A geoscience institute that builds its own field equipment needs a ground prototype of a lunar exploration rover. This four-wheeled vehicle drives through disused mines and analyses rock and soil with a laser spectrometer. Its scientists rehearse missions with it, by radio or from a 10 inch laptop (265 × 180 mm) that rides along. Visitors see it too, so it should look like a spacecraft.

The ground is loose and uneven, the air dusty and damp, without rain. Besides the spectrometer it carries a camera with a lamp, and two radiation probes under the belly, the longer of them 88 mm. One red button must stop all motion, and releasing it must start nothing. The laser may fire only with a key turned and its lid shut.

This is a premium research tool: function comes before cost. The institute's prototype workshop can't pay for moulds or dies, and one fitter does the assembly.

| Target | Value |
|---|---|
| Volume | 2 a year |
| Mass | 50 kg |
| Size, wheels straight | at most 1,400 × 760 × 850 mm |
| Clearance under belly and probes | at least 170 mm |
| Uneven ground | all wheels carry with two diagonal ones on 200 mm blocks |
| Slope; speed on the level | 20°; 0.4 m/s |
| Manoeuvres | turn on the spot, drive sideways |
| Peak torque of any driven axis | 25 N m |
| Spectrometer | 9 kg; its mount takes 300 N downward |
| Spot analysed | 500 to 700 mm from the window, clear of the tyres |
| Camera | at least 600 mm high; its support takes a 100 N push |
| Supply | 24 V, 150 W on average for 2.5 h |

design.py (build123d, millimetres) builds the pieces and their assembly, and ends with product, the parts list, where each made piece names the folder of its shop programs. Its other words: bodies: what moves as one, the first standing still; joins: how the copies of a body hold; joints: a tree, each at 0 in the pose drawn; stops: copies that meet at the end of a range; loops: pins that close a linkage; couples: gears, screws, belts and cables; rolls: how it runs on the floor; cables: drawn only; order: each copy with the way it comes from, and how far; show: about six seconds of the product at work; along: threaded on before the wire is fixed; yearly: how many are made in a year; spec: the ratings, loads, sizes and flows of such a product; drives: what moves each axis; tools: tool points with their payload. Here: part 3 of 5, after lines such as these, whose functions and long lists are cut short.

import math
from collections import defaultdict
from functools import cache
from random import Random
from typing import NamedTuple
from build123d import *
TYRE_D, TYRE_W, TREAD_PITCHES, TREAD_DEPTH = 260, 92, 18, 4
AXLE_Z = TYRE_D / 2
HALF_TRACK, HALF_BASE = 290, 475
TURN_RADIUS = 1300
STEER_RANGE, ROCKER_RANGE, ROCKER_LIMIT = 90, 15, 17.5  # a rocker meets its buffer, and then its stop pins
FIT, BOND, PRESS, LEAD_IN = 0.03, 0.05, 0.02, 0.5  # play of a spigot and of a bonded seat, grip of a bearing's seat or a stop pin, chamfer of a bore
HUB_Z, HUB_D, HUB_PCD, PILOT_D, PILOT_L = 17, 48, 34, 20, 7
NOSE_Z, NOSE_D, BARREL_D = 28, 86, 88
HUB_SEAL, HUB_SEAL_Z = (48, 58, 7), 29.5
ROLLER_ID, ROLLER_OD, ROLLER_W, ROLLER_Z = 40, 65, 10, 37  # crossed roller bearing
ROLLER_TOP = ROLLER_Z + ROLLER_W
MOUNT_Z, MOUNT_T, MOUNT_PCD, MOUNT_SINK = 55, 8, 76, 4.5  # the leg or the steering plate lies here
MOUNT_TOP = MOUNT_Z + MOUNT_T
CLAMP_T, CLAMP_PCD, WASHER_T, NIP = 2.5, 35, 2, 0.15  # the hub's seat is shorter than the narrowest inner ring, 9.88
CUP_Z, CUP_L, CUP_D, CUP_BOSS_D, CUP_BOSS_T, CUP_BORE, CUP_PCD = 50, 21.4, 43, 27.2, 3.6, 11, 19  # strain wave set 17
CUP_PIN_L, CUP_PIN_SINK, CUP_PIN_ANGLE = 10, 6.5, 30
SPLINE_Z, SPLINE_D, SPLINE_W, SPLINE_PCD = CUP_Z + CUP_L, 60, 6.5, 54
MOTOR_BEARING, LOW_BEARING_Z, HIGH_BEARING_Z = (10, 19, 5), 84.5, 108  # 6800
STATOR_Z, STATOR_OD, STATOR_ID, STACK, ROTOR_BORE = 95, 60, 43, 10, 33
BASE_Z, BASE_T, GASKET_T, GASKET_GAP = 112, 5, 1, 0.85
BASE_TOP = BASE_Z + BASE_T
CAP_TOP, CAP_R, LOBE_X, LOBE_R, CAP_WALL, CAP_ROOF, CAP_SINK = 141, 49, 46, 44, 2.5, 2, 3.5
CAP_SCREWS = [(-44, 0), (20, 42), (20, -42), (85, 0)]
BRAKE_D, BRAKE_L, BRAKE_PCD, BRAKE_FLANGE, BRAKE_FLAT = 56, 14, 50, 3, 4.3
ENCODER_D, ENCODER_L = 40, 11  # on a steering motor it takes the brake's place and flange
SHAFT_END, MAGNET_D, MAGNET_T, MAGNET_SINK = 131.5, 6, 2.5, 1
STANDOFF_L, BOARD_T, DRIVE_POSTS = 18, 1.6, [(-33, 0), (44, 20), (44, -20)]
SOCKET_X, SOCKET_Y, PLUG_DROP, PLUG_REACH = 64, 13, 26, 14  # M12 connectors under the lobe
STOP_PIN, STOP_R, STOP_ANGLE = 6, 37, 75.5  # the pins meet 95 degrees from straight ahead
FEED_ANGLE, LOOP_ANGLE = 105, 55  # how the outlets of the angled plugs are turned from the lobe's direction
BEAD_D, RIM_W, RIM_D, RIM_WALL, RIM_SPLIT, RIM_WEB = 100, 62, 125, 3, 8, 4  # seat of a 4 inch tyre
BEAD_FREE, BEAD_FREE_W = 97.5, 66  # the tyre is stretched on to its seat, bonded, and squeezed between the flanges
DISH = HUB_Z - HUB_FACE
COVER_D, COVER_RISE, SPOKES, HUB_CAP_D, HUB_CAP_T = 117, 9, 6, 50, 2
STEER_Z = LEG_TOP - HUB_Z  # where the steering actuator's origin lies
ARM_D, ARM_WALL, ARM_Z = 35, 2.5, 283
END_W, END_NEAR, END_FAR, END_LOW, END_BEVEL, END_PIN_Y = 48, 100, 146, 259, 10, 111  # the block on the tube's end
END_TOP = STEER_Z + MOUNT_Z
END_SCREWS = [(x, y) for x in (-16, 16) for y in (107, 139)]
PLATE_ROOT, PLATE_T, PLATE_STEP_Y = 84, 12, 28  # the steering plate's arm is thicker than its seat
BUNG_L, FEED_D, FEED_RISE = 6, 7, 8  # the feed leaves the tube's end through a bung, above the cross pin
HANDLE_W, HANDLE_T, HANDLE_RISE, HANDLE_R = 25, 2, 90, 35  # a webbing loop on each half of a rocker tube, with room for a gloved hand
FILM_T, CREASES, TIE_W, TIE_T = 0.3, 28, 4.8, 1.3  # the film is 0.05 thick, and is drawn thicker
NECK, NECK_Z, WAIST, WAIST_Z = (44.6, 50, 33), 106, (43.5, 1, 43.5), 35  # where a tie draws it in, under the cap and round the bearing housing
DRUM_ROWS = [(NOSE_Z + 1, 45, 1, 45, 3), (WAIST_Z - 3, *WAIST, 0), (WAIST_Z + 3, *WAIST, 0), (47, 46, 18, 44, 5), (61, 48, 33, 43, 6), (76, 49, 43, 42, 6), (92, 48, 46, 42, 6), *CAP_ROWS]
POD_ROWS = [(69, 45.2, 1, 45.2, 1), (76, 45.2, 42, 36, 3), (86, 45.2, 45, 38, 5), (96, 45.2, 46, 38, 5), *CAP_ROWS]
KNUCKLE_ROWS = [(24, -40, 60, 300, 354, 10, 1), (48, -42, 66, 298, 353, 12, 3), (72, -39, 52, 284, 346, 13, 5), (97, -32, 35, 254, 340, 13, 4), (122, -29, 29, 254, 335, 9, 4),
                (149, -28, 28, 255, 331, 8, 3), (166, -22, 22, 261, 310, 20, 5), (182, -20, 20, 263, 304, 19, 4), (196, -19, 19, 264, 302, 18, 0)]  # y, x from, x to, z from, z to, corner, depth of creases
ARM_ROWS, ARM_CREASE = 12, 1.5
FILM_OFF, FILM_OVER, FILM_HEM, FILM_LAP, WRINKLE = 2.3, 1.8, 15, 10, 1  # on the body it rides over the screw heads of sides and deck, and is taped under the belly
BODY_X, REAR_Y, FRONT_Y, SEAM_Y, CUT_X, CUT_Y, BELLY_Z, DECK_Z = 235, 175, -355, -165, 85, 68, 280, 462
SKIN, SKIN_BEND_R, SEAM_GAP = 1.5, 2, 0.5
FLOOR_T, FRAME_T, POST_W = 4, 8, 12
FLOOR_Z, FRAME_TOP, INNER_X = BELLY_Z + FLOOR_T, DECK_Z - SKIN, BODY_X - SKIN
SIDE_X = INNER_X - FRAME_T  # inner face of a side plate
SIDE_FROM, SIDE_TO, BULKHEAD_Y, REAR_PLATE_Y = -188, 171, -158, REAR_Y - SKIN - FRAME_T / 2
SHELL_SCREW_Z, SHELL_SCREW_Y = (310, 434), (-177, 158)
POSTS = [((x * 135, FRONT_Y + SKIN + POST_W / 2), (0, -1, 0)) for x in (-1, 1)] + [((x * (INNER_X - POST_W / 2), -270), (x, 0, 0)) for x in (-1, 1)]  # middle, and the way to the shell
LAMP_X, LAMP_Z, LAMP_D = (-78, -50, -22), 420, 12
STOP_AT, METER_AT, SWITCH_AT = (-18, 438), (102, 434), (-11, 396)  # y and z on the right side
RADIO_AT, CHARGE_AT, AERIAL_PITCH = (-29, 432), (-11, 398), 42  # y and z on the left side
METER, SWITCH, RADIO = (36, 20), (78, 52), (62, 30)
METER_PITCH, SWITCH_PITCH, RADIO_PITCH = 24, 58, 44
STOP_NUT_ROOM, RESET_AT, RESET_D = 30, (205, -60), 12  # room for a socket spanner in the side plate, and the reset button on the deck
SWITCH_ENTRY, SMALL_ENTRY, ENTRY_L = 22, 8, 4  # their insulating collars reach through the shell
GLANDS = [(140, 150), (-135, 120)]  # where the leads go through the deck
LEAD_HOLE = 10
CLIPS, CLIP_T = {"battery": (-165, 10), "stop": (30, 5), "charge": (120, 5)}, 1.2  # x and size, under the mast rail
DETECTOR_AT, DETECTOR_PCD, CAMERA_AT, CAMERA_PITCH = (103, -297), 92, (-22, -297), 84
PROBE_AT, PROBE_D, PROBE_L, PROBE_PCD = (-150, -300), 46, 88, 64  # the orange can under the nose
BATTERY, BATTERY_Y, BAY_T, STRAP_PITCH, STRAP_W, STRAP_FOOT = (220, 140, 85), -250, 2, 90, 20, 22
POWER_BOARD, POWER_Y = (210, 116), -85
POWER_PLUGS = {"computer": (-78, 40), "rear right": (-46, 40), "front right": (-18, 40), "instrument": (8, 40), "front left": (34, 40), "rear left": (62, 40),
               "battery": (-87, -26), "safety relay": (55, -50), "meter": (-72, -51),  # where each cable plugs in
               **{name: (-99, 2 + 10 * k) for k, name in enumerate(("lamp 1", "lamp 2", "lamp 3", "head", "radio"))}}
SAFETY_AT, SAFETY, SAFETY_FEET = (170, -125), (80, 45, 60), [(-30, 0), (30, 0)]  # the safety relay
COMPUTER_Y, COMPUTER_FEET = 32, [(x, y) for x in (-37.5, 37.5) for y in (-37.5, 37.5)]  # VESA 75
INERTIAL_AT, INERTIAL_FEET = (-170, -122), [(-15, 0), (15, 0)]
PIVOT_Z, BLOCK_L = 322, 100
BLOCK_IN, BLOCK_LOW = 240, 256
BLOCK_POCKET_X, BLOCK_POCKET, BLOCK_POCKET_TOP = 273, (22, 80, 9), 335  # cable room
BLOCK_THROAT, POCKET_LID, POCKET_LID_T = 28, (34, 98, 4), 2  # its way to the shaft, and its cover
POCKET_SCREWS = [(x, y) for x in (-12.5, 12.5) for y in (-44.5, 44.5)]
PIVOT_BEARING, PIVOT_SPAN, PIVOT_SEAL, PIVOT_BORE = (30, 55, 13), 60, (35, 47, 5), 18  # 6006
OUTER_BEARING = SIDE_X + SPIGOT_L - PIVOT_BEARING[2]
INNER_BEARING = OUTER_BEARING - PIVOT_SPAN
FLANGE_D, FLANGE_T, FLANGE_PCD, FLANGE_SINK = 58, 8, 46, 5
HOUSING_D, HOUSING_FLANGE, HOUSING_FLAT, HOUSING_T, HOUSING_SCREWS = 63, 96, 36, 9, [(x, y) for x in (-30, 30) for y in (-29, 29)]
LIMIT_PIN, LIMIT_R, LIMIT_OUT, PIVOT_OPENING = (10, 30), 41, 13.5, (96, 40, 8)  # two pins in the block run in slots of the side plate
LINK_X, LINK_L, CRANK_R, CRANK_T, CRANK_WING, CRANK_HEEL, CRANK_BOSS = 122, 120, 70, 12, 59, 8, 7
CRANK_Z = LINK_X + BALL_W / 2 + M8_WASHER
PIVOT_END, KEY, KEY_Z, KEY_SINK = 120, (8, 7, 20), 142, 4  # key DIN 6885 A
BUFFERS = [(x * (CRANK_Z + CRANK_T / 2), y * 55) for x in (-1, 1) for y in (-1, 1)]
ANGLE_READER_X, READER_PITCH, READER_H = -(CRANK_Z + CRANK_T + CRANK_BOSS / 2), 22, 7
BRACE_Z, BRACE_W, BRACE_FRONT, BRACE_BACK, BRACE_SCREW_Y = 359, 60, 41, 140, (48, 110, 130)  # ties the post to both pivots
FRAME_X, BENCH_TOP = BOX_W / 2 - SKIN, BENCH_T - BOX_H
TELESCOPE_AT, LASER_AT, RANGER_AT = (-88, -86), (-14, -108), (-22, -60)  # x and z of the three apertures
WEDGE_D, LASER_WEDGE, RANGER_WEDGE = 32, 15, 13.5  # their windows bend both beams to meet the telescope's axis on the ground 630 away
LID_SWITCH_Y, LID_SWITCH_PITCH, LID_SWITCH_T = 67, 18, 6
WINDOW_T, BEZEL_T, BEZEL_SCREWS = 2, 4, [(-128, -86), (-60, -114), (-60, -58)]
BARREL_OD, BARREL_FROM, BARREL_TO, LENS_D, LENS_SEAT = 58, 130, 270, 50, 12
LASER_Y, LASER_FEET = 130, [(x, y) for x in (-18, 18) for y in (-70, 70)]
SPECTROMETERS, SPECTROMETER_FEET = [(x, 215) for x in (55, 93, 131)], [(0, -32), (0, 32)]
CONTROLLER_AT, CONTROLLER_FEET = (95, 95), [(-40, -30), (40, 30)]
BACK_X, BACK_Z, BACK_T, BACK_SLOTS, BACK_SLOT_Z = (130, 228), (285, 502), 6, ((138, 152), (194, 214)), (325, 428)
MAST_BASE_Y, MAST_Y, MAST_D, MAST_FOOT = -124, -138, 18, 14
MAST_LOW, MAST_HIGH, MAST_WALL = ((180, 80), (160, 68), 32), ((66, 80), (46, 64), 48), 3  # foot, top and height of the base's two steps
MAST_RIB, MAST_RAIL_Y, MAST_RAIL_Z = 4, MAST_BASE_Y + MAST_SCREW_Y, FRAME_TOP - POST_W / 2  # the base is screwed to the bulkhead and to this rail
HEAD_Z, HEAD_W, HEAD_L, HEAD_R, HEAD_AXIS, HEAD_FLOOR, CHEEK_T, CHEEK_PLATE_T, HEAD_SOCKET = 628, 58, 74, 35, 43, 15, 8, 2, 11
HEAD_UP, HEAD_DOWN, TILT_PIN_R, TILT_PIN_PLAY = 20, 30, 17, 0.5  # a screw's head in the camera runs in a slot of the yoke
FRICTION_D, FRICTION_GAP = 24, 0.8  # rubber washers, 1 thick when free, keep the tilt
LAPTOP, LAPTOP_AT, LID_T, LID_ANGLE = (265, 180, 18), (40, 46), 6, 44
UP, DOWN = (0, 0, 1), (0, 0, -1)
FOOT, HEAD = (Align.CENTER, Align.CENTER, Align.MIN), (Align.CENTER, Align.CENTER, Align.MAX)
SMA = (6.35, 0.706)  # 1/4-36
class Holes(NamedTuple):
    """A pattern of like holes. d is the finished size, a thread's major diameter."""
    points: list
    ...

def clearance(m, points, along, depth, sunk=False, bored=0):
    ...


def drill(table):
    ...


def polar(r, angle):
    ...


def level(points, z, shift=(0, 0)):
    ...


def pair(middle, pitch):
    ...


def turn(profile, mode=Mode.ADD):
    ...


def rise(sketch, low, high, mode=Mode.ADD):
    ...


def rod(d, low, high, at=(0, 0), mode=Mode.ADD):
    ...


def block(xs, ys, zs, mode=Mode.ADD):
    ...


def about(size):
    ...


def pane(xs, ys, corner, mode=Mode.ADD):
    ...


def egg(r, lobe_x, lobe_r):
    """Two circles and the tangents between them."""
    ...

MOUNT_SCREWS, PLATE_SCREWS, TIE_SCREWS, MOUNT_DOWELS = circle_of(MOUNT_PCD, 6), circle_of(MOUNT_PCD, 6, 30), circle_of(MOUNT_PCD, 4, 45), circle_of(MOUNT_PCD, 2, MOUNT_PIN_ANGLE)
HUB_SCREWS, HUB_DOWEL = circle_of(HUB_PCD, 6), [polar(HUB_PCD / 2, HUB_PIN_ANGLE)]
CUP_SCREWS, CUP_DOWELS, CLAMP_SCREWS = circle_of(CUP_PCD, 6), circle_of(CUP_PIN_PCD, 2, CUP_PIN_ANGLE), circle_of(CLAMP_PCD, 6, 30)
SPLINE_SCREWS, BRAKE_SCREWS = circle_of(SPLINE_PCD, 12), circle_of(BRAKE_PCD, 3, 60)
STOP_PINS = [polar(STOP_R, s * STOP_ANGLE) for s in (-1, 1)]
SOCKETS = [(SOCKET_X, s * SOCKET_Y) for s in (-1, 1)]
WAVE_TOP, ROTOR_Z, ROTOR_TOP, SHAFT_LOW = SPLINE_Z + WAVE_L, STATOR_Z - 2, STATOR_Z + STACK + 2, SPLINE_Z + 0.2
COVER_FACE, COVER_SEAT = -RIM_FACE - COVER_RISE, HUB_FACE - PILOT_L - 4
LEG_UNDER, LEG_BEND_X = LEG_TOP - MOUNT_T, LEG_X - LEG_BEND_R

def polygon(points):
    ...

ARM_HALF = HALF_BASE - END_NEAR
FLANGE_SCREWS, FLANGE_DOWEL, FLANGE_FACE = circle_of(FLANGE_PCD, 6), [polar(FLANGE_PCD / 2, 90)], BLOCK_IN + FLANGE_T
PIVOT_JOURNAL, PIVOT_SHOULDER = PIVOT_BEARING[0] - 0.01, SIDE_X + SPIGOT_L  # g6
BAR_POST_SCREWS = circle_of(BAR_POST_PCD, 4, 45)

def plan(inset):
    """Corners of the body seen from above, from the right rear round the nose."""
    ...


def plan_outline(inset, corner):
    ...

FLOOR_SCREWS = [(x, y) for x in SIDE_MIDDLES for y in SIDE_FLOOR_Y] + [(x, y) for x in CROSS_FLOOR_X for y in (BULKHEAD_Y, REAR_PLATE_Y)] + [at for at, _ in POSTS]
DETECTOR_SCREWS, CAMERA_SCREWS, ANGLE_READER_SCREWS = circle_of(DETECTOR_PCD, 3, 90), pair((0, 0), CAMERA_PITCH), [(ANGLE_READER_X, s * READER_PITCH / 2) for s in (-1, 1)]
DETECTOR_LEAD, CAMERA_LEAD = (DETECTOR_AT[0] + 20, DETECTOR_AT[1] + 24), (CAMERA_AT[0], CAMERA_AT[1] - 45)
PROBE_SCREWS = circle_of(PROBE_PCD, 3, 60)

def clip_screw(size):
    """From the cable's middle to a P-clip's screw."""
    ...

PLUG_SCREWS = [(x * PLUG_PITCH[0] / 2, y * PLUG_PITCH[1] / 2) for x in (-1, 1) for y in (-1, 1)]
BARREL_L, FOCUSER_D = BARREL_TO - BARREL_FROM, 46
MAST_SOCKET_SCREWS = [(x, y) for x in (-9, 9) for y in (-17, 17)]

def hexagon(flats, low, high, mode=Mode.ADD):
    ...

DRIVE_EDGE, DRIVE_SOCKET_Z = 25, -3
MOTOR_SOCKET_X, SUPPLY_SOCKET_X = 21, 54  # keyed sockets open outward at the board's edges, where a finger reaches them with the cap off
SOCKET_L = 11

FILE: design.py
def plug_nut():
    turn([(0, -SOCKET_L - 8), (15, -SOCKET_L - 8, 0.5), (15, -SOCKET_L), (12, -SOCKET_L), (12, 6 - SOCKET_L, 0.5), (0, 6 - SOCKET_L)])


def make_angled_plug():
    with BuildPart() as plug:
        plug_nut()
        turn([(0, -PLUG_DROP - 7), (14, -PLUG_DROP - 7, 1.5), (14, -SOCKET_L - 8), (0, -SOCKET_L - 8)])
        with Locations(Location((0, 0, -PLUG_DROP), (0, 90, 0))):
            Cylinder(5.8, PLUG_REACH, align=FOOT)
    return plug.part


def make_bus_terminator():
    with BuildPart() as plug:
        plug_nut()
    return plug.part


def make_encoder_reader():
    with BuildPart() as reader:
        block(about(READER_PITCH + 7), (-4, 4), (0, READER_H))
        drill([clearance(3, level(pair((0, 0), READER_PITCH), READER_H), DOWN, READER_H)])
    return reader.part


def tyre_section():
    crown, bead = TYRE_D / 2, BEAD_FREE_W / 2
    side = [(RIM_D / 2 + 0.5, bead), (70, 40), (90, TYRE_W / 2), (113, 40), (crown - 5, 23)]
    with BuildSketch(Plane.XZ) as shape:
        with BuildLine():
            for s in (-1, 1):
                ThreePointArc(*[(r, s * z) for r, z in side[:3]])
                ThreePointArc(*[(r, s * z) for r, z in side[2:]])
            ThreePointArc(side[-1], (crown, 0), (side[-1][0], -side[-1][1]))
            Polyline(side[0], (BEAD_FREE / 2, bead), (BEAD_FREE / 2, -bead), (side[0][0], -bead))
        make_face()
    return shape.sketch


GROOVE_FLOOR = [(100, 48), (113, 37), (TYRE_D / 2 - TREAD_DEPTH - 4, 21), (TYRE_D / 2 - TREAD_DEPTH - 1, 7)]  # radius and half width
CHEVRON = [(0, 0), (-14, 11), (-17, 22), (-28, 33), (-29, 50)]  # one arm of a groove: along the tread, and across it


def make_tyre():
    with BuildPart() as groove:
        with BuildSketch(Plane.YZ.offset(101)):
            arms = [(a + 14, -z) for a, z in CHEVRON[:0:-1]] + [(a + 14, z) for a, z in CHEVRON]
            Polygon(*[(a + 3, z) for a, z in arms], *[(a - 3 - 5 * (z == 0), z) for a, z in arms[::-1]], align=None)
            for s in (-1, 1):  # a hook between the arms
                with Locations((20, s * 24)):
                    Rectangle(4.5, 18, rotation=s * 40)
        extrude(amount=34)
        extrude(Plane.XZ * polygon([(r, -z) for r, z in GROOVE_FLOOR] + GROOVE_FLOOR[::-1]), 30, both=True, mode=Mode.SUBTRACT)
    with BuildPart() as tyre:
        revolve(tyre_section(), Axis.Z)
        turn([(TYRE_D - 4, -1.2), (TYRE_D + 4, -1.2), (TYRE_D + 4, 1.2), (TYRE_D - 4, 1.2)], Mode.SUBTRACT)
        with PolarLocations(0, TREAD_PITCHES):
            add(groove.part, mode=Mode.SUBTRACT)
    return tyre.part


# ================================================================ bought units of body, instrument and mast
def case(xs, ys, zs, corner=3):
    with BuildSketch() as shape:
        pane(xs, ys, corner)
    rise(shape.sketch, *zs)


def feet(m, points, depth=8):
    drill([Holes(level(points, 0), UP, m, depth)])


def make_battery():
    with BuildPart() as battery:
        case(about(BATTERY[0]), about(BATTERY[1]), (0, BATTERY[2]), 6)
        fillet(battery.edges().filter_by(Plane.XY), 3)
        block((-95, -65), (-10, 10), (BATTERY[2], BATTERY[2] + 10))  # its keyed socket
    return battery.part


def make_computer():
    with BuildPart() as computer:
        case(about(100), about(100), (0, 40), 5)
        with Locations((0, 0, 40)), GridLocations(10, 0, 9, 1):
            Box(5, 100, 14, mode=Mode.SUBTRACT)
        feet(4, COMPUTER_FEET)
    return computer.part


def make_inertial_sensor():
    with BuildPart() as sensor:
        case(about(42), about(36), (0, 16))
        feet(4, INERTIAL_FEET)
    return sensor.part


def make_detector():
    with BuildPart() as can:
        turn([(0, -40), (80, -40, 1), (80, -3), (100, -3), (100, 0), (80, 0), (80, -2), (0, -2)])
        drill([clearance(3, level(DETECTOR_SCREWS, 0), DOWN, 3)])
    return can.part


def make_probe():
    with BuildPart() as can:
        turn([(0, -PROBE_L), (PROBE_D, -PROBE_L, 2), (PROBE_D, -3), (PROBE_PCD + 8, -3), (PROBE_PCD + 8, 0), (PROBE_PCD - 8, 0), (PROBE_PCD - 8, -1), (20, -1), (20, -2), (0, -2)])
        drill([clearance(3, level(PROBE_SCREWS, 0), DOWN, 3)])
    return can.part


def make_safety_relay():
    with BuildPart() as relay:
        case(about(SAFETY[0]), about(SAFETY[1]), (0, SAFETY[2]), 2)
        for s in (-1, 1):  # steps for its terminals
            block(sorted((s * 26, s * SAFETY[0])), about(SAFETY[1]), (SAFETY[2] - 15, SAFETY[2]), Mode.SUBTRACT)
        feet(4, SAFETY_FEET)
    return relay.part


def make_ground_camera():
    with BuildPart() as camera:
        case(about(CAMERA_PITCH + 10), about(50), (-3, 0))
        case(about(64), about(50), (-40, -3))
        rod(20, -44, -40)
        drill([clearance(3, level(CAMERA_SCREWS, 0), DOWN, 3)])
    return camera.part


def make_main_switch():
    with BuildPart() as switch:
        case(*map(about, SWITCH), (0, 33), 2)
        chamfer(switch.edges().group_by(Axis.Z)[-1], 1.5)
        block((-43, -39), (-10, 10), (10, 24))  # its rocker, on the rear end
        rod(SWITCH_ENTRY, -ENTRY_L, 0)
        feet(3, pair((0, 0), SWITCH_PITCH))
    return switch.part


def make_meter():
    with BuildPart() as meter:
        case(*map(about, METER), (0, 7), 1.5)
        block(about(26), about(12), (6.5, 7), Mode.SUBTRACT)
        rod(SMALL_ENTRY, -ENTRY_L, 0)
        feet(3, pair((0, 0), METER_PITCH), 5.5)
    return meter.part


AERIAL_OUT, AERIAL_DROP, RADIO_T = 33, 8, 20


def make_radio():
    with BuildPart() as radio:
        case(*map(about, RADIO), (0, RADIO_T))
        rod(SMALL_ENTRY, -ENTRY_L, 0)
        feet(3, pair((0, 0), RADIO_PITCH))
        drill([Holes(level(pair((0, -AERIAL_DROP), AERIAL_PITCH), RADIO_T), DOWN, SMA[0], 7)])
    return radio.part


def make_aerial():
    with BuildPart() as aerial:
        rod(SMA[0], -5, 0)
        rod(9, 0, AERIAL_OUT - RADIO_T)
        with Locations(Location((0, -6, AERIAL_OUT - RADIO_T), (-90, 0, 0))):
            Cone(5.5, 3.6, 139, align=FOOT)
    return aerial.part


def panel_barrel(d, depth, front):
    """What is fixed in a panel's hole by a nut: a threaded barrel behind the given front."""
    turn([(0, -depth), (d, -depth, 0.5), (d, 0), *front])


def make_stop_button():
    with BuildPart() as button:
        panel_barrel(16, 30, [(21, 0), (21, 22, 1), (0, 22)])
    return button.part


def make_stop_head():
    with BuildPart() as head:
        turn([(0, 22), (29, 22, 1), (29, 34), (0, 34)])
        fillet(head.edges().group_by(Axis.Z)[-1], 6)
    return head.part


def make_reset_button():
    with BuildPart() as button:
        panel_barrel(RESET_D, 18, [(14, 0), (14, 1.5, 0.8), (9, 1.5), (9, 1.8), (0, 1.8)])
    return button.part


def make_front_lamp():
    with BuildPart() as lamp:
        panel_barrel(LAMP_D, 22, [(15, 0), (15, 1.5), (12, 3), (7, 4.5), (0, 4.5)])
    return lamp.part


def make_charge_socket():
    with BuildPart() as socket:
        panel_barrel(16, 16, [(22, 0), (22, 3), (18, 3), (18, 16, 1), (0, 16)])
    return socket.part


def make_key_switch():
    with BuildPart() as switch:
        panel_barrel(19, 26, [(27, 0), (27, 4, 1), (22, 4), (22, 14, 2), (0, 14)])
        block((-1, 1), (-5, 5), (9, 14), Mode.SUBTRACT)
    return switch.part


def make_emission_lamp():
    with BuildPart() as lamp:
        turn([(0, -SKIN - 1), (5.8, -SKIN - 1), (5.8, -SKIN), (4.9, -SKIN), (4.9, 2), (3, 3.5), (0, 3.5)])
    return lamp.part


GLAND_H = 25


def make_gland():
    with BuildPart() as gland:
        panel_barrel(16, 8, [(16, 5.5), (21, 5.5), (21, GLAND_H, 3), (0, GLAND_H)])
        hexagon(19, 0, 3.5)
        rod(10, -8, GLAND_H, mode=Mode.SUBTRACT)
    return gland.part


LASER_H, RANGER_Y, RANGER_SCREWS = 56, 190, [(0, -31), (0, 31)]


def make_laser():
    with BuildPart() as laser:
        case(about(50), about(196), (0, LASER_H))
        with Locations(Location((0, 98, LASER_AT[1] - BENCH_TOP), (-90, 0, 0))):  # shutter and beam expander
            Cylinder(15, 42, align=FOOT)
        feet(4, LASER_FEET, 9)
        drill([Holes(level(RANGER_SCREWS, LASER_H, (RANGER_AT[0] - LASER_AT[0], RANGER_Y - LASER_Y)), DOWN, 3, 8)])
    return laser.part


def make_range_finder():
    with BuildPart() as ranger:
        case(about(30), about(72), (0, 3))
        case(about(30), about(52), (3, 40))
        with Locations(Location((0, 26, RANGER_AT[1] - BENCH_TOP - LASER_H), (-90, 0, 0))):
            Cylinder(10, 1.5, align=FOOT)
        drill([clearance(3, level(RANGER_SCREWS, 3), DOWN, 3)])
    return ranger.part


def make_spectrometer():
    with BuildPart() as spectrometer:
        case(about(34), about(89), (0, 64))
        rod(8, 64, 72, (0, -25))  # SMA fibre port
        feet(4, SPECTROMETER_FEET, 9)
    return spectrometer.part


def make_instrument_controller():
    with BuildPart() as controller:
        case(about(110), about(90), (0, 48))
        with Locations((0, 0, 48)), GridLocations(12, 0, 8, 1):
            Box(6, 90, 14, mode=Mode.SUBTRACT)
        feet(4, CONTROLLER_FEET, 9)
    return controller.part


def make_collecting_lens():
    with BuildPart() as lens:
        with BuildSketch(Plane.XZ):
            with BuildLine():
                Polyline((0, 8.7), (0, 0), (LENS_D / 2, 0), (LENS_D / 2, 3))
                TangentArc((0, 8.7), (LENS_D / 2, 3), tangent=(1, 0))
            make_face()
        revolve(axis=Axis.Z)
    return lens.part


def make_wedge_prism(angle):
    with BuildPart() as prism:  # thick at +x, the way the beam bends
        rod(WEDGE_D, 0, WEDGE_D)
        split(bisect_by=Plane((-WEDGE_D / 2, 0, WINDOW_T), z_dir=Vector(UP).rotate(Axis.Y, -angle)), keep=Keep.BOTTOM)
    return prism.part


def make_lid_switch():
    with BuildPart() as switch:
        case(about(LID_SWITCH_PITCH + 8), about(8), (0, LID_SWITCH_T), 1)
        drill([clearance(3, level(pair((0, 0), LID_SWITCH_PITCH), LID_SWITCH_T), DOWN, LID_SWITCH_T)])
    return switch.part


def make_focuser():
    with BuildPart() as focuser:
        turn([(0, -62), (8, -62), (8, -50), (52, -50, 2), (52, 0), (FOCUSER_D - 2 * BOND, 0), (FOCUSER_D - 2 * BOND, 15, 0.5), (0, 15)])
        block((-12, 12), (20, 46), (-46, -6))  # its stepper
    return focuser.part


PLUG_BASE_H, HOOD_H, HOOD_GLAND_H = 26, 46, 20


def make_plug_base():
    with BuildPart() as base:
        case(about(80), about(43), (0, 4))
        case(about(60), about(36), (4, PLUG_BASE_H))
        with Locations(Location((0, 17, PLUG_BASE_H - 8), (-12, 0, 0))):  # its open lid
            Box(60, 7, 42, align=(Align.CENTER, Align.MIN, Align.MIN))
        for xs in ((-31.8, -30), (30, 31.8)):  # its locking lever
            block(xs, (-34, 5), (12, PLUG_BASE_H))
        block((-31.8, 31.8), (-34, -29), (12, PLUG_BASE_H + 14))
        drill([clearance(3, level(PLUG_SCREWS, 4), DOWN, 4)])
    return base.part


def make_plug_hood():
    with BuildPart() as hood:
        for z, length, width in ((PLUG_BASE_H, 60, 36), (PLUG_BASE_H + HOOD_H, 44, 36)):
            with BuildSketch(Plane.XY.offset(z)):
                RectangleRounded(length, width, 4)
        loft()
        hexagon(24, PLUG_BASE_H + HOOD_H, PLUG_BASE_H + HOOD_H + 6)
        rod(22, PLUG_BASE_H + HOOD_H + 6, PLUG_BASE_H + HOOD_H + HOOD_GLAND_H)
    return hood.part


def make_mast_socket():
    with BuildPart() as socket:
        case(about(24), about(40), (0, 2), 2)
        turn([(0, -14), (16, -14), (16, 0), (18, 0), (18, 6, 1), (0, 6)])
        drill([Holes(level(MAST_SOCKET_SCREWS, 2), DOWN, 2.5, 2)])
    return socket.part


HEAD_UNIT, LEAD_THROAT = (HEAD_W - 2 * CHEEK_T - 2 * FRICTION_GAP, 56, 50), 6
TILT_PIN = (HEAD_UNIT[0] / 2, TILT_PIN_R, 0)


def make_head_camera():
    width, length, height = HEAD_UNIT
    with BuildPart() as camera:
        Box(*HEAD_UNIT)
        fillet(camera.edges().filter_by(Axis.X).group_by(Axis.Z)[0], height / 2 - 1)  # round below, so that it tilts over the yoke's floor
        fillet(camera.edges().filter_by(Axis.X).group_by(Axis.Z)[-1], 9)
        with Locations(Location((0, -length / 2 - 3, -10), (-90, 0, 0))):
            Cylinder(6, 15, align=FOOT)
        with BuildSketch(Plane.YZ):  # its leads come in close to the axis, where tilting hardly moves them
            Polygon((-4, -LEAD_THROAT), (-20, -height / 2), (16, -height / 2), (4, -LEAD_THROAT), align=None)
        extrude(amount=4, both=True, mode=Mode.SUBTRACT)
        drill([Holes([(s * width / 2, 0, 0)], (-s, 0, 0), 3, 8) for s in (-1, 1)] + [Holes([TILT_PIN], (-1, 0, 0), 3, 8)])
    return camera.part


def make_head_lamp():
    with BuildPart() as lamp:
        with BuildSketch(Plane.XZ.offset(HEAD_UNIT[1] / 2)):
            pane((-17, 17), (-1, 16), 4)
        extrude(amount=4)
    return lamp.part


LID_PLACE = Location((0, LAPTOP[1] / 2 - 4, LAPTOP[2] + 1), (180 - LID_ANGLE, 0, 0))
LID_L = LAPTOP[1] - 2


def make_laptop():
    with BuildPart() as lid:
        case(about(LAPTOP[0]), (0, LID_L), (-LID_T, 0), 8)
    with BuildPart() as laptop:
        case(about(LAPTOP[0]), about(LAPTOP[1]), (0, LAPTOP[2]), 9)
        fillet(laptop.edges().group_by(Axis.Z)[0], 4)
        with Locations((0, 24, LAPTOP[2])), GridLocations(18, 17, 13, 5):
            Box(15, 14, 1.6)
        with Locations(Location(LID_PLACE.position, (0, 90, 0))):
            Cylinder(4.5, LAPTOP[0] - 50)
        add(LID_PLACE * lid.part)
    return laptop.part


def make_laptop_screen():
    with BuildPart() as screen:
        block(about(LAPTOP[0] - 18), (20, LID_L - 10), (0, 0.5))
    return screen.part


# ================================================================ film
def creased(outline, depth, seed, lift=0, count=CREASES):
    """The line that film takes round an outline: straight from crease to crease, each of which stands up to depth further out."""
    wire, chance = outline.wire(), Random(seed)
    spots = [(k + 0.5 + chance.uniform(-0.25, 0.25) * bool(depth)) / count for k in range(count)]
    return polygon([tuple(wire.position_at(u) + wire.tangent_at(u).cross(Vector(UP)) * (lift + depth * chance.random()))[:2] for u in spots])


def film_hood(rows, lift, shift=0):
    """All that lies within the film over an actuator."""
    with BuildPart() as hood:
        loft([Plane.XY.offset(shift + z + lift * (z == CAP_TOP)) * creased(egg(r, x, lobe), depth, z, lift) for z, r, x, lobe, depth in rows], ruled=True)
    return hood.part


def film_knuckle(lift):
    with BuildPart() as knuckle:
        sections = []
        for y, x0, x1, z0, z1, corner, depth in KNUCKLE_ROWS:
            with BuildSketch() as outline:
                pane((x0, x1), (z0, z1), corner)
            sections.append(Plane.XZ.offset(-y) * creased(outline.sketch, depth, y, lift))
        loft(sections, ruled=True)
    return knuckle.part

def loop_hole(z, side):
    """The film is gathered round the loop cable where it leaves its plug."""
    with Locations(Plane((SOCKET_X, side * SOCKET_Y, z + BASE_Z - PLUG_DROP), z_dir=polar(1, side * LOOP_ANGLE))):
        Cylinder(6.5, CAP_R, align=FOOT, mode=Mode.SUBTRACT)


@cache
def make_corner_wrap_a():
    with BuildPart() as wrap:
        for lift, mode in ((FILM_T, Mode.ADD), (0, Mode.SUBTRACT)):
            add([film_hood(DRUM_ROWS, lift, STEER_Z), film_knuckle(lift)], mode=mode)
        loop_hole(STEER_Z, -1)
    return wrap.part


def make_corner_wrap_b():
    with BuildPart() as wrap:
        add(make_corner_wrap_a())
        mirror(about=Plane.XZ, mode=Mode.REPLACE)
    return wrap.part


@cache
def make_pod_wrap_a():
    with BuildPart() as wrap:
        add(film_hood(POD_ROWS, FILM_T))
        add(film_hood(POD_ROWS, 0), mode=Mode.SUBTRACT)
        loop_hole(0, 1)
    return wrap.part


def make_pod_wrap_b():
    with BuildPart() as wrap:
        add(make_pod_wrap_a())
        mirror(about=Plane.XZ, mode=Mode.REPLACE)
    return wrap.part


ARM_WRAP_L = HALF_BASE - KNUCKLE_ROWS[-1][0] - HANDLE_W - BLOCK_L / 2


def make_arm_wrap():
    with BuildSketch() as tube_section:
        Circle(ARM_D / 2 + 1.2)
    with BuildPart() as wrap:  # wound in several turns
        loft([Plane.XY.offset(ARM_WRAP_L * k / (ARM_ROWS - 1)) * creased(tube_section.sketch, ARM_CREASE, k, count=CREASES // 2) for k in range(ARM_ROWS)], ruled=True)
        rod(ARM_D + BOND, 0, ARM_WRAP_L, mode=Mode.SUBTRACT)
    return wrap.part


def body_skin(lift):
    """All that lies within the film over the body."""
    corners, sections = [Vector(p) for p in plan(-FILM_OFF - lift)], []
    for row, z in enumerate((BELLY_Z - min(lift, FILM_T), 340, 400, DECK_Z + FILM_OVER + lift)):
        chance = Random(row)
        sections.append(Plane.XY.offset(z) * polygon([tuple(a + (b - a) * k / 5 + (b - a).normalized().cross(Vector(UP)) * WRINKLE * chance.random() * (k > 0 and 0 < row < 3))[:2]
                                                      for a, b in zip(corners, corners[1:] + corners[:1]) for k in range(5)]))
    with BuildPart() as skin:
        loft(sections, ruled=True)
    return skin.part


def body_film(ys, lift):
    """Film over the body between two places along y, cut out round all that stands on it."""
    across = about(3 * BODY_X)
    with BuildPart() as film:
        add(body_skin(lift + FILM_T))
        with BuildPart(mode=Mode.SUBTRACT):
            add(body_skin(lift))
            block(across, about(-3 * FRONT_Y), (BELLY_Z - 1, BELLY_Z), Mode.SUBTRACT)
        block(across, ys, (BELLY_Z - 1, 2 * DECK_Z), Mode.INTERSECT)
        with BuildSketch(Plane.XY.offset(BELLY_Z)):
            add(plan_outline(FILM_HEM, 3))
            for d, points in ((9, FLOOR_SCREWS), (DETECTOR_PCD + 9, [DETECTOR_AT]), (LEAD_HOLE + 5, [CAMERA_LEAD]), (PROBE_PCD + 9, [PROBE_AT])):
                with Locations(*points):
                    Circle(d / 2)
        extrude(amount=-1, mode=Mode.SUBTRACT)
        with BuildSketch(Plane.XY.offset(DECK_Z)):
            for at, size in ((LAPTOP_AT, LAPTOP), ((0, MAST_BASE_Y), MAST_LOW[0])):
                with Locations(at):
                    RectangleRounded(size[0] + 0.5, size[1] + 0.5, 2)
            with Locations(*GLANDS, RESET_AT):
                Circle(11.5)
        extrude(amount=5, mode=Mode.SUBTRACT)
        for side, (boxes, round_one) in {-1: ([(METER_AT, METER), (SWITCH_AT, SWITCH)], STOP_AT), 1: ([(RADIO_AT, RADIO)], CHARGE_AT)}.items():
            with BuildSketch(Plane.YZ.offset(side * BODY_X)):
                for at, size in boxes + [((0, PIVOT_Z), PIVOT_OPENING)]:
                    with Locations(at):
                        RectangleRounded(size[0] + 0.5, size[1] + 0.5, 1.5)
                with Locations(round_one):
                    Circle(11.3)
            extrude(amount=side * 5, mode=Mode.SUBTRACT)
            block(sorted((side * (BACK_X[0] - 0.3), side * (BACK_X[1] + 0.3))), (REAR_Y - 0.3, REAR_Y + 5), (BACK_Z[0] - 0.3, BACK_Z[1]), Mode.SUBTRACT)
        drill([Holes([(x, FRONT_Y, LAMP_Z) for x in LAMP_X], (0, -1, 0), LAMP_D + 4, 5)])
    return film.part


def make_rear_film():
    return body_film((SEAM_Y - FILM_LAP, 2 * REAR_Y), 0)


def make_nose_film():
    with BuildPart() as film:  # it laps over the rear film
        add(body_film((2 * FRONT_Y, SEAM_Y), 2 * FILM_T))
        block(about(3 * BODY_X), (SEAM_Y - FILM_LAP - 0.5, SEAM_Y), (BELLY_Z - 1, BELLY_Z + 1), Mode.SUBTRACT)
    return film.part


# ================================================================ where each copy goes, and in which order
HERE, ROCKERS = Location(), {-1: "right rocker", 1: "left rocker"}
PLACES, BODIES = defaultdict(list), defaultdict(list, chassis=[])
JOINS, ORDER, JOINTS, COUPLES, DRIVES, LOOPS, STOPS, CABLES, WHEELS = ([] for _ in range(9))
PLUS_X, MINUS_X, PLUS_Y, MINUS_Y = (1, 0, 0), (-1, 0, 0), (0, 1, 0), (0, -1, 0)


def at_z(z, x=0, y=0):
    return Location((x, y, z))


def facing(point, way, x_dir=None):
    return Location(Plane(point, x_dir=x_dir, z_dir=way))


def rounded(vector):
    return [round(v, 4) for v in vector]


class Bench:
    """Puts copies together in one frame, on one body, and keeps the steps."""

    def __init__(self, name=None, frame=HERE, body="chassis", steps=None):
        self.name, self.frame, self.body, self.steps = name, frame, body, [] if steps is None else steps

    def at(self, place=HERE, body=None):
        return Bench(self.name, self.frame * place, body or self.body, self.steps)

    def aside(self, name, place=HERE, body=None):
        return Bench(name, self.frame * place, body or self.body)

    def point(self, p):
        return rounded((self.frame * Pos(*p)).position)

    def way(self, v):
        return rounded((self.frame * Pos(*v)).position - self.frame.position)

    def copy(self, name, place, body=None):
        PLACES[name].append(self.frame * place)
        label = f"{name}-{len(PLACES[name])}"
        BODIES[body or self.body].append(label)
        return label

    def step(self, labels, way, travel):
        self.steps.append({"put": labels, "from": self.way(way), "travel": travel} if self.steps else {"put": labels})
        return labels

    def put(self, name, place=HERE, way=UP, travel=70, body=None, **joins):
        label, = self.step([self.copy(name, place, body)], way, travel)
        JOINS.extend([label, other, how] for how, other in joins.items())
        return label

    def many(self, name, places, way=UP, travel=30, **joins):
        labels = self.step([self.copy(name, place) for place in places], way, travel)
        JOINS.extend([label, other, how] for label in labels for how, other in joins.items())
        return labels

    def unit(self, parts, place=HERE, way=UP, travel=70):
        return self.step([self.copy(name, place, body) for name, body in parts], way, travel)

    def screws(self, name, points, way=UP, beyond=6):
        """way: from the tip to the head."""
        return self.many(name, [facing(p, way) for p in points], way, float(name.rpartition("x")[2]) + beyond)

    def steer(self, name, place, *moves):
        """moves: its way from its place outward."""
        self.steps.append({"put": [self.copy(name, place)], "path": [self.way(move) for move in moves]})

    def wind(self, name, place=HERE, how="wound", **joins):
        label = self.copy(name, place)
        self.steps.append({"put": [label], "in_place": how})
        JOINS.extend([label, other, join] for join, other in joins.items())
        return label

    def plug(self, name, y, angle, way):
        """It comes in under the lobe from the side, then rises into its socket."""
        self.steer(name, Location((SOCKET_X, y, BASE_Z), (0, 0, angle)), (0, 0, -8), tuple(Vector(way) * 100))

    def bearing(self, name, place, inner_body, way=UP, travel=70):
        return self.unit([(f"{name} outer ring", self.body), (f"{name} inner ring", inner_body)], place, way, travel)

    def fit(self, group, way=UP, travel=100):
        ORDER.append({"group": group.name, "steps": group.steps})
        self.step([f"@{group.name}"], way, travel)

    def through(self, p, v, body=None):
        return [body or self.body, self.point(p), self.way(tuple(Vector(v).normalized()))]


def cable(d, colour, *through):
    CABLES.append({"d": d, "finish": "black rubber" if colour == "black" else f"{colour} plastic", "through": list(through)})


def last(name):
    return f"{name}-{len(PLACES[name])}"


def output_end(bench, out, turned):
    """Bearing housing, seal, crossed roller bearing and hub; turned is how the output stands."""
    housing = bench.put("Bearing housing")
    bench.put("Hub seal", at_z(HUB_SEAL_Z), press=housing)
    bench.bearing("Output bearing", at_z(ROLLER_Z), out)  # both rings slide on, and are clamped from the side
    output = bench.at(turned, out)
    hub = output.put("Output hub", way=DOWN)
    output.many("Dowel 4x12", [at_z(HUB_Z - 4.5, *p) for p in HUB_DOWEL], DOWN, press=hub)
    output.many("Diamond pin", [at_z(CUP_Z - CUP_PIN_SINK, *p) * Rot(0, 0, CUP_PIN_ANGLE) for p in CUP_DOWELS], press=hub)
    output.put("Bearing clamp", at_z(ROLLER_TOP))
    output.screws("Sunk screw M3x10", level(CLAMP_SCREWS, ROLLER_TOP + CLAMP_T - 0.1))
    return housing


def motor_unit(bench, rotor, wave_generator):
    housing = bench.put("Motor housing")
    stack, _ = bench.unit([("Stator stack", bench.body), ("Stator windings", bench.body)], at_z(STATOR_Z))
    spindle = bench.aside(f"{rotor} spindle", body=rotor)
    shaft = spindle.put("Rotor shaft")
    spindle.put("Motor rotor", at_z(ROTOR_Z), glue=shaft)
    spindle.put("Encoder magnet", at_z(SHAFT_END - MAGNET_SINK), glue=shaft)
    rings = [("Motor bearing outer ring", bench.body), ("Motor bearing inner ring", rotor)]
    low, high = spindle.unit(rings, at_z(LOW_BEARING_Z), DOWN), spindle.unit(rings, at_z(HIGH_BEARING_Z))
    bench.fit(spindle)
    bench.put("Wave spring", at_z(HIGH_BEARING_Z + MOTOR_BEARING[2]))
    shield = bench.aside(f"{rotor} end shield")
    base = shield.put("Motor base")
    shield.many("Corner socket", [at_z(BASE_Z, *p) for p in SOCKETS], DOWN)
    bench.fit(shield)
    wave = bench.put(wave_generator, at_z(SPLINE_Z), DOWN, body=rotor)
    bench.put("Large washer M3", at_z(SPLINE_Z - 0.8), DOWN, body=rotor)
    bench.at(body=rotor).screws("Cap screw M3x8", [(0, 0, SPLINE_Z - 0.8)], DOWN)
    JOINS.extend([[stack, housing, "glue"], [low[0], housing, "glue"], [high[0], base, "glue"], [low[1], shaft, "press"], [high[1], shaft, "press"]])
    return stack, shaft, wave


def actuator(bench, joint, out, ratio, speed, brake, turned):
    """All that follows once the leg or steering plate lies on the bearing housing."""
    rotor, output = f"{joint} rotor", bench.at(turned, out)
    bench.screws("Cap screw M4x30", level(PLATE_SCREWS, NOSE_Z + MOUNT_SINK), DOWN)
    gearbox = bench.aside(f"{joint} gear housing")
    gear_housing = gearbox.put("Gear housing")
    gearbox.many("Dowel 4x12", [at_z(MOUNT_TOP - 5.5, *p) for p in MOUNT_DOWELS], DOWN, press=gear_housing)
    bench.fit(gearbox)
    bench.screws("Cap screw M4x40", level(MOUNT_SCREWS, NOSE_Z + MOUNT_SINK), DOWN)
    cup = output.put(f"Flexspline {ratio}", at_z(CUP_Z))
    output.put("Flexspline washer", at_z(CUP_Z + CUP_BOSS_T))
    output.screws("Cap screw M5x16", level(CUP_SCREWS, CUP_Z + CUP_BOSS_T + WASHER_T))  # class 12.9 at 5.5 kN each: they hold 47 N m by friction, before the pins bear
    bench.put(f"Circular spline {ratio}", at_z(SPLINE_Z))
    bench.screws("Cap screw M3x12", level(SPLINE_SCREWS, SPLINE_Z + SPLINE_W))
    motor = bench.aside(f"{joint} motor")
    stack, shaft, wave = motor_unit(motor, rotor, f"Wave generator {ratio}")
    bench.fit(motor)
    bench.screws("Cap screw M4x50", level(TIE_SCREWS, BASE_TOP))
    board_z = BASE_TOP + STANDOFF_L
    case_name, disc_name = ("Brake body", "Brake disc") if brake else ("Steering encoder body", "Steering encoder disc")
    _, disc = bench.unit([(case_name, bench.body), (disc_name, rotor)], at_z(BASE_TOP))
    JOINS.append([disc, shaft, "glue"])  # retaining compound; the flat carries the torque
    bench.screws("Cap screw M3x8", level(BRAKE_SCREWS, BASE_TOP + BRAKE_FLANGE))
    bench.many("Standoff", [at_z(BASE_TOP, *p) for p in DRIVE_POSTS])
    bench.put("Servo drive", at_z(board_z))
    bench.screws("Button screw M3x6", level(DRIVE_POSTS, board_z + BOARD_T))
    bench.put("Cap gasket", at_z(BASE_TOP))
    bench.put("Motor cap")
    bench.screws("Gold cap screw M3x25", level(CAP_SCREWS, CAP_TOP - CAP_SINK))
    edge_z = board_z + DRIVE_SOCKET_Z  # flat leads, 2 thick, each with a loop that lets the board be lifted
    cable(2, "blue", bench.through((25.5, 0, STATOR_Z + STACK + 5), (0.6, 0, 1)), bench.through((31, 0, BASE_TOP - 1), (1, 0, 1)), bench.through((39, 9, BASE_TOP + 6), (0.2, 1, 0.1)),
          bench.through((31, 41, BASE_TOP + 5), (-1, 0.2, 0.7)), bench.through((MOTOR_SOCKET_X, DRIVE_EDGE, edge_z), MINUS_Y))
    cable(2, "red" if brake else "grey", bench.through((*polar(21.5 if brake else ENCODER_D / 2, -25), BASE_TOP + 8), (1, -0.4, 0)), bench.through((43, -32, BASE_TOP + 3), (-0.2, -1, 0.3)),
          bench.through((33, -40, BASE_TOP + 10), (-1, 0, 0.6)), bench.through((MOTOR_SOCKET_X, -DRIVE_EDGE, edge_z), PLUS_Y))
    for s in (-1, 1):
        cable(2, "red", bench.through((SOCKET_X - 2, s * SOCKET_Y, BASE_TOP + 1), UP), bench.through((75, s * 24, board_z + 2), (-0.1, s, 0.3)),
              bench.through((63, s * 35, board_z), (-1, -0.1 * s, -0.4)), bench.through((SUPPLY_SOCKET_X, s * DRIVE_EDGE, edge_z), (0, -s, 0)))
    axis = {"at": bench.point((0, 0, MOUNT_Z)), "axis": bench.way(UP)}
    JOINTS.append({"name": rotor, "type": "hinge", "on": bench.body, "moves": rotor, **axis})
    COUPLES.append({"follows": rotor, "drive": joint, "ratio": -ratio, "between": [wave, cup], "unit": True})
    DRIVES.append({"joint": joint, "by": [stack, last("Motor rotor")], "rated": 12, "peak": 25, "speed": speed, "brake": brake})
    return {"name": joint, "type": "hinge", "on": bench.body, "moves": out, **axis}


def wheel(bench):
    inner = bench.put("Inner rim")
    tyre = bench.put("Tyre", way=DOWN, travel=110, glue=inner)
    bench.put("Outer rim", way=DOWN, travel=110, glue=tyre)
    return tyre


def wrap(bench, name, cap, place, ties):
    """Film is wound round an actuator once its cables are plugged in, taped to its cap, and tied."""
    film = bench.wind(name, glue=cap)
    for tie, z in ties:
        bench.wind(tie, place * at_z(z), "tied", tie=film)


def corner(rocker, name, side, end):
    """One steering unit with its leg, drive and wheel. hand is the way along y to the rocker's pivot."""
    hand, leg = side * end, f"{name} leg"
    angle = end * math.degrees(math.atan2(HALF_BASE, TURN_RADIUS + side * HALF_TRACK))
    fixed = Bench(f"{name} corner", Location((side * HALF_TRACK, end * HALF_BASE, 0), (0, 0, 90 + side * 90)), rocker.body)
    toward_pivot = Rot(0, 0, 90 - hand * 90)
    steering, swivel = fixed.at(at_z(STEER_Z)), fixed.at(Rot(0, 0, angle), leg)
    drive = swivel.at(facing((-DISH, 0, AXLE_Z), PLUS_X, UP))

    housing = output_end(steering, leg, Rot(0, 0, angle))
    steering.many("Dowel 6x16", [at_z(NOSE_Z - 9.5, *p) for p in STOP_PINS], DOWN, press=housing)
    steering.put("Steering plate", at_z(MOUNT_Z) * toward_pivot)
    joint = actuator(steering, f"{name} steering", leg, 100, 45, False, Rot(0, 0, angle))
    JOINTS.insert(-1, {**joint, "range": [round(-STEER_RANGE - angle, 1), round(STEER_RANGE - angle, 1)]})
    steering.plug("Angled plug", hand * SOCKET_Y, hand * FEED_ANGLE, PLUS_X)
    steering.plug("Angled plug", -hand * SOCKET_Y, -hand * LOOP_ANGLE, PLUS_X)
    steering_cap, kind = last("Motor cap"), "A" if hand > 0 else "B"

    bracket = swivel.put("Wheel leg", way=DOWN)
    swivel.screws("Sunk screw M5x20", level(HUB_SCREWS, LEG_UNDER + 0.1), DOWN)
    swivel.put("Dowel 6x16", at_z(LEG_UNDER + 1, -STOP_R), DOWN, press=bracket)
    stub = drive.aside(f"{name} stub axle")
    output_end(stub, f"{name} wheel", HERE)
    drive.fit(stub, DOWN)
    JOINTS.insert(-1, actuator(drive, f"{name} wheel", f"{name} wheel", 80, 222, True, HERE))
    drive.plug("Angled plug", hand * SOCKET_Y, hand * LOOP_ANGLE, (0, hand, 0))
    drive.plug("Bus terminator", -hand * SOCKET_Y, 0, (0, -hand, 0))
    wrap(drive, f"Pod wrap {kind}", last("Motor cap"), HERE, [("Neck tie", NECK_Z)])
    rim = drive.aside(f"{name} tyre and rim", at_z(DISH), f"{name} wheel")
    WHEELS.append([f"{name} wheel", wheel(rim)])
    hub_side = drive.at(at_z(DISH), rim.body)
    hub_side.fit(rim, DOWN, 130)
    hub_side.screws("Cap screw M5x20", level(HUB_SCREWS, RIM_SPLIT - RIM_WEB), DOWN)
    cover = hub_side.put("Wheel cover", way=DOWN)
    hub_side.screws("Cap screw M4x12", [(0, 0, COVER_SEAT)], DOWN)
    hub_side.put("Hub cap", at_z(COVER_FACE - HUB_CAP_T), DOWN, glue=cover)  # it is taped, and peels off

    on_arm = Bench(rocker.name, fixed.frame * toward_pivot, rocker.body, rocker.steps)
    rocker_tube = last("Rocker tube")
    on_arm.put("Carrying handle", facing((0, KNUCKLE_ROWS[-1][0], ARM_Z), PLUS_Y, UP), MINUS_Y, 130, glue=rocker_tube)
    end_block = on_arm.put("End block", way=MINUS_Y, glue=rocker_tube)
    on_arm.put("Dowel 6x45", facing((-22.5, END_PIN_Y, ARM_Z), PLUS_X), PLUS_X, press=end_block)
    on_arm.put("Tube bung", facing((0, END_NEAR, ARM_Z), PLUS_Y, UP), MINUS_Y, 20, press=rocker_tube)
    on_arm.fit(fixed, MINUS_Y, 120)
    on_arm.screws("Cap screw M5x25", level(END_SCREWS, END_TOP + PLATE_T))
    wrap(Bench(rocker.name, fixed.frame, rocker.body, rocker.steps), f"Corner wrap {kind}", steering_cap, at_z(STEER_Z), [("Neck tie", NECK_Z), ("Waist tie", WAIST_Z)])
    on_arm.wind("Arm wrap", facing((0, KNUCKLE_ROWS[-1][0] + HANDLE_W, ARM_Z), PLUS_Y), glue=rocker_tube)

    def outlet(bench, angle, side, sense):
        """The mouth of an angled plug; sense is 1 where the cable leaves it."""
        x, y = polar(1, side * angle)
        return bench.through((SOCKET_X + PLUG_REACH * x, side * SOCKET_Y + PLUG_REACH * y, BASE_Z - PLUG_DROP), (sense * x, sense * y, 0))

    body, plug_x = Bench(), abs(board_plug(name)[0])
    cable(FEED_D, "black", body.through(board_plug(name), UP), body.through((side * (plug_x - 23), end * 4 - 30, 399), (0, 1, 0.5)),
          body.through((side * (20 + 0.4 * plug_x), end * 4 + 34, 370), (side * 0.4, 0.3, -1)),
          body.through((side * (PIVOT_END - 8), end * 4, PIVOT_Z), (side, 0, 0)),
          *[body.through((side * x, end * y, z), (side * a, end * b, c), rocker.body) for (x, y, z), (a, b, c) in FEED_WAY],
          *[fixed.through((x, hand * y, z), (a, hand * b, c)) for (x, y, z), (a, b, c) in KNUCKLE_WAY], outlet(steering, FEED_ANGLE, hand, -1))
    cable(10, "black", outlet(steering, LOOP_ANGLE, -hand, 1),
          *[fixed.at(Rot(0, 0, share * angle), leg if share > 0.25 else None).through((x, hand * y, z), (a, hand * b, c)) for share, (x, y, z), (a, b, c) in LOOP_WAY],
          outlet(drive, LOOP_ANGLE, hand, -1))


FEED_WAY = [((226, 4, PIVOT_Z), (1, 0, 0)), ((251, 4, 321), (1, 0, -0.3)), ((271, 6, 299), (0.2, 0.2, -0.9)), ((279, 15, 281), (1, 1.3, -1.4)), ((HALF_TRACK, 115, ARM_Z), (0, 1, 0)),
            ((HALF_TRACK, HALF_BASE - 130, ARM_Z + FEED_RISE), (0, 1, 0))]  # through shaft, pivot block and tube; its contacts go into their plug once it is threaded
KNUCKLE_WAY = [((0, END_NEAR, ARM_Z + FEED_RISE), (0, -1, 0)), ((22, 67, 298), (1.3, -0.6, 0.5)), ((49, 54, 326), (0.4, -0.6, 1.1))]  # from the tube's end, round the plate to the plug
LOOP_WAY = [(0.25, (102, -93, 347), (0.5, -1.5, -0.5)), (0.5, (108, -143, 282), (-0.2, 0, -1.5)),
            (0.75, (85, -75, 218), (-0.4, 1.6, -0.1))]  # share of the steering angle, point and way; 325 long, it bends no tighter than 50 at full lock


def board_plug(name, height=4):
    x, y = POWER_PLUGS[name]
    return x, y + POWER_Y, FLOOR_Z + STANDOFF_L + BOARD_T + height


def pivot_frame(side):
    return facing((0, 0, PIVOT_Z), (side, 0, 0), (0, side, 0))


def upright(y):
    """For a flat piece drawn in x and z, whose thickness runs from y toward the front."""
    return facing((0, y, 0), MINUS_Y, PLUS_X)


def sideways(x):
    """For a flat piece drawn in y and z, whose thickness runs from x toward the left."""
    return facing((x, 0, 0), PLUS_X, PLUS_Y)


def on_side(side, spot):
    return facing((side * BODY_X, *spot), (side, 0, 0), (0, side, 0))


def nutted(bench, name, nut, place):
    """A fitting that comes through a panel's hole from outside, and its nut from inside."""
    there = bench.at(place)
    there.unit([(n, bench.body) for n in name]) if isinstance(name, list) else there.put(name)
    there.put(nut, Location((0, 0, -SKIN), (180, 0, 0)), DOWN, 35)


def frame(main):
    main.put("Floor", at_z(BELLY_Z))
    main.many("Floor grommet", [at_z(BELLY_Z, *at) for at in (CAMERA_LEAD, DETECTOR_LEAD, PROBE_AT)], travel=15)
    for side in (-1, 1):
        wall = main.aside(f"side wall {side}")
        plate_copy = wall.put(f"{'Left' if side > 0 else 'Right'} side plate", facing((side * SIDE_X, 0, 0), (side, 0, 0), (0, side, 0)))
        pivot, rocker = wall.at(pivot_frame(side)), ROCKERS[side]
        pivot.put("Pivot seal", Location((0, 0, PIVOT_SHOULDER + PIVOT_SEAL[2]), (180, 0, 0)), DOWN, press=plate_copy)
        cartridge = pivot.aside(f"pivot cartridge {side}")
        housing = cartridge.put("Pivot housing")
        inner = cartridge.bearing("Pivot bearing", at_z(INNER_BEARING), rocker, travel=90)
        cartridge.put("Bearing spacer", body=rocker)
        outer = cartridge.bearing("Pivot bearing", at_z(OUTER_BEARING), rocker)
        JOINS.extend([rings[0], housing, "press"] for rings in (inner, outer))
        pivot.fit(cartridge, DOWN)
        pivot.screws("Cap screw M6x16", level(HOUSING_SCREWS, SIDE_X - HOUSING_T), DOWN)
        main.fit(wall, UP, 200)
    main.put("Bulkhead", upright(BULKHEAD_Y + FRAME_T / 2), travel=200)
    main.put("Rear plate", upright(REAR_PLATE_Y + FRAME_T / 2), travel=200)
    main.many("Nose post", [Location((*at, 0), (0, 0, math.degrees(math.atan2(way[1], way[0])))) for at, way in POSTS])
    main.screws("Button screw M4x12", level(FLOOR_SCREWS, BELLY_Z), DOWN)
    main.many("Buffer", [at_z(FLOOR_Z, *p) for p in BUFFERS])
    main.screws("Button screw M6x10", level(BUFFERS, BELLY_Z), DOWN)
    main.put("Encoder reader", Location((ANGLE_READER_X, 0, FLOOR_Z), (0, 0, 90)))
    main.screws("Button screw M3x12", level(ANGLE_READER_SCREWS, FLOOR_Z + READER_H))
    main.put("Bar post", at_z(FLOOR_Z, 0, LINK_L), travel=190)
    main.put("Cross brace", at_z(BRACE_Z), travel=120)
    main.screws("Button screw M5x12", level(BAR_POST_SCREWS, BELLY_Z, (0, LINK_L)), DOWN)
    rail = main.aside("mast rail", at_z(MAST_RAIL_Z, 0, MAST_RAIL_Y))
    rail.put("Mast rail")
    for x, size in CLIPS.values():
        under = rail.at(facing((x, 0, -POST_W / 2), DOWN, PLUS_X))
        under.put(f"P-clip {size}")
        under.screws("Button screw M4x8", [(clip_screw(size), 0, 2 * CLIP_T)])
    main.fit(rail)
    for side in (-1, 1):
        main.screws("Sunk screw M4x16", [(side * (INNER_X - 0.1), y, BRACE_Z + FRAME_T / 2) for y in BRACE_SCREW_Y], (side, 0, 0))
        main.screws("Sunk screw M3x16", [(side * (INNER_X - 0.1), MAST_RAIL_Y, MAST_RAIL_Z)], (side, 0, 0))


def shells(main):
    main.put("Rear shell", way=PLUS_Y, travel=360)
    nutted(main, ["Stop button", "Stop button head"], "Lock nut M16x1", on_side(-1, STOP_AT))
    nutted(main, "Charge socket", "Lock nut M16x1", on_side(1, CHARGE_AT))
    for name, side, spot, pitch in (("Battery meter", -1, METER_AT, METER_PITCH), ("Main switch", -1, SWITCH_AT, SWITCH_PITCH), ("Radio", 1, RADIO_AT, RADIO_PITCH)):
        there = main.at(on_side(side, spot))
        there.put(name)
        there.screws("Button screw M3x6", level(pair((0, 0), pitch), -SKIN), DOWN, 30)
    there.many("Aerial", [at_z(RADIO_T, *p) for p in pair((0, -AERIAL_DROP), AERIAL_PITCH)])
    nose = main.aside("nose shell")
    nose.put("Nose shell")
    for x in LAMP_X:
        nutted(nose, "Front lamp", "Lock nut M12x1", facing((x, FRONT_Y, LAMP_Z), MINUS_Y))
    main.fit(nose, MINUS_Y, 210)
    for side in (-1, 1):
        main.screws("Gold button screw M4x16", [(side * BODY_X, BULKHEAD_Y, z) for z in SHELL_SCREW_Z], (side, 0, 0))
        main.screws("Gold button screw M3x8", [(side * BODY_X, y, z) for y in (*SHELL_SCREW_Y, POSTS[2][0][1]) for z in SHELL_SCREW_Z], (side, 0, 0))
    main.screws("Gold button screw M3x8", [(at[0], FRONT_Y, z) for at, _ in POSTS[:2] for z in SHELL_SCREW_Z], MINUS_Y)


def rocker(main, side):
    name = ROCKERS[side]
    arm = main.aside(name, Rot(0, 0, 90 - side * 90), name)
    pivot_block = arm.put("Pivot block")
    arm.put("Rocker tube", at_z(ARM_Z, HALF_TRACK), PLUS_Y, ARM_HALF + BLOCK_L, glue=pivot_block)
    arm.put("Dowel 6x50", at_z(BLOCK_LOW + 0.5, HALF_TRACK), DOWN, press=pivot_block)
    axle = arm.at(pivot_frame(1))
    axle.many("Dowel 4x12", [at_z(FLANGE_FACE - 5.5, *p) for p in FLANGE_DOWEL], DOWN, press=pivot_block)
    axle.many("Limit pin", [at_z(BLOCK_IN - LIMIT_OUT, s * LIMIT_R) for s in (-1, 1)], DOWN, 40, press=pivot_block)
    shaft = axle.put("Pivot shaft", way=DOWN)
    axle.screws("Cap screw M5x12", level(FLANGE_SCREWS, BLOCK_IN + FLANGE_SINK), DOWN)
    JOINTS.append({"name": name, "type": "hinge", "on": "chassis", "moves": name, "at": [side * OUTER_BEARING, 0, PIVOT_Z], "axis": PLUS_X,
                   "range": [-ROCKER_RANGE, ROCKER_RANGE], "holds_by": "load"})  # the ground sets it, through the wheels
    for end, word in ((-1, "front"), (1, "rear")):
        corner(arm, f"{word} {name.split()[0]}", side, end)
    under = arm.at(facing((BLOCK_POCKET_X, 0, BLOCK_LOW), DOWN, PLUS_X))
    under.put("Pocket gasket", travel=20)
    under.put("Pocket cover", at_z(GASKET_GAP), travel=20)
    under.screws("Gold button screw M3x8", level(POCKET_SCREWS, GASKET_GAP + POCKET_LID_T))
    main.fit(arm, (side, 0, 0), 140)
    inner = main.at(pivot_frame(side), name)
    inner.steer("Key", HERE, (0, KEY_SINK + 0.5, 0), (0, 0, -40))
    lever = inner.aside(f"{name} crank")
    crank = lever.put("Crank")
    if side < 0:
        lever.put("Encoder ring", at_z(CRANK_Z + CRANK_T + 0.5), glue=crank)
    inner.fit(lever, DOWN, 45)
    inner.put("Locknut", at_z(CRANK_Z - 7), DOWN, 20)
    inner.put("Shaft bung", at_z(PIVOT_END + 1), DOWN, 20, press=shaft)
    STOPS.extend({"joint": name, "at": -y / abs(y) * ROCKER_RANGE, "between": [crank, f"Buffer-{k + 1}"]} for k, (x, y) in enumerate(BUFFERS) if x * side > 0)
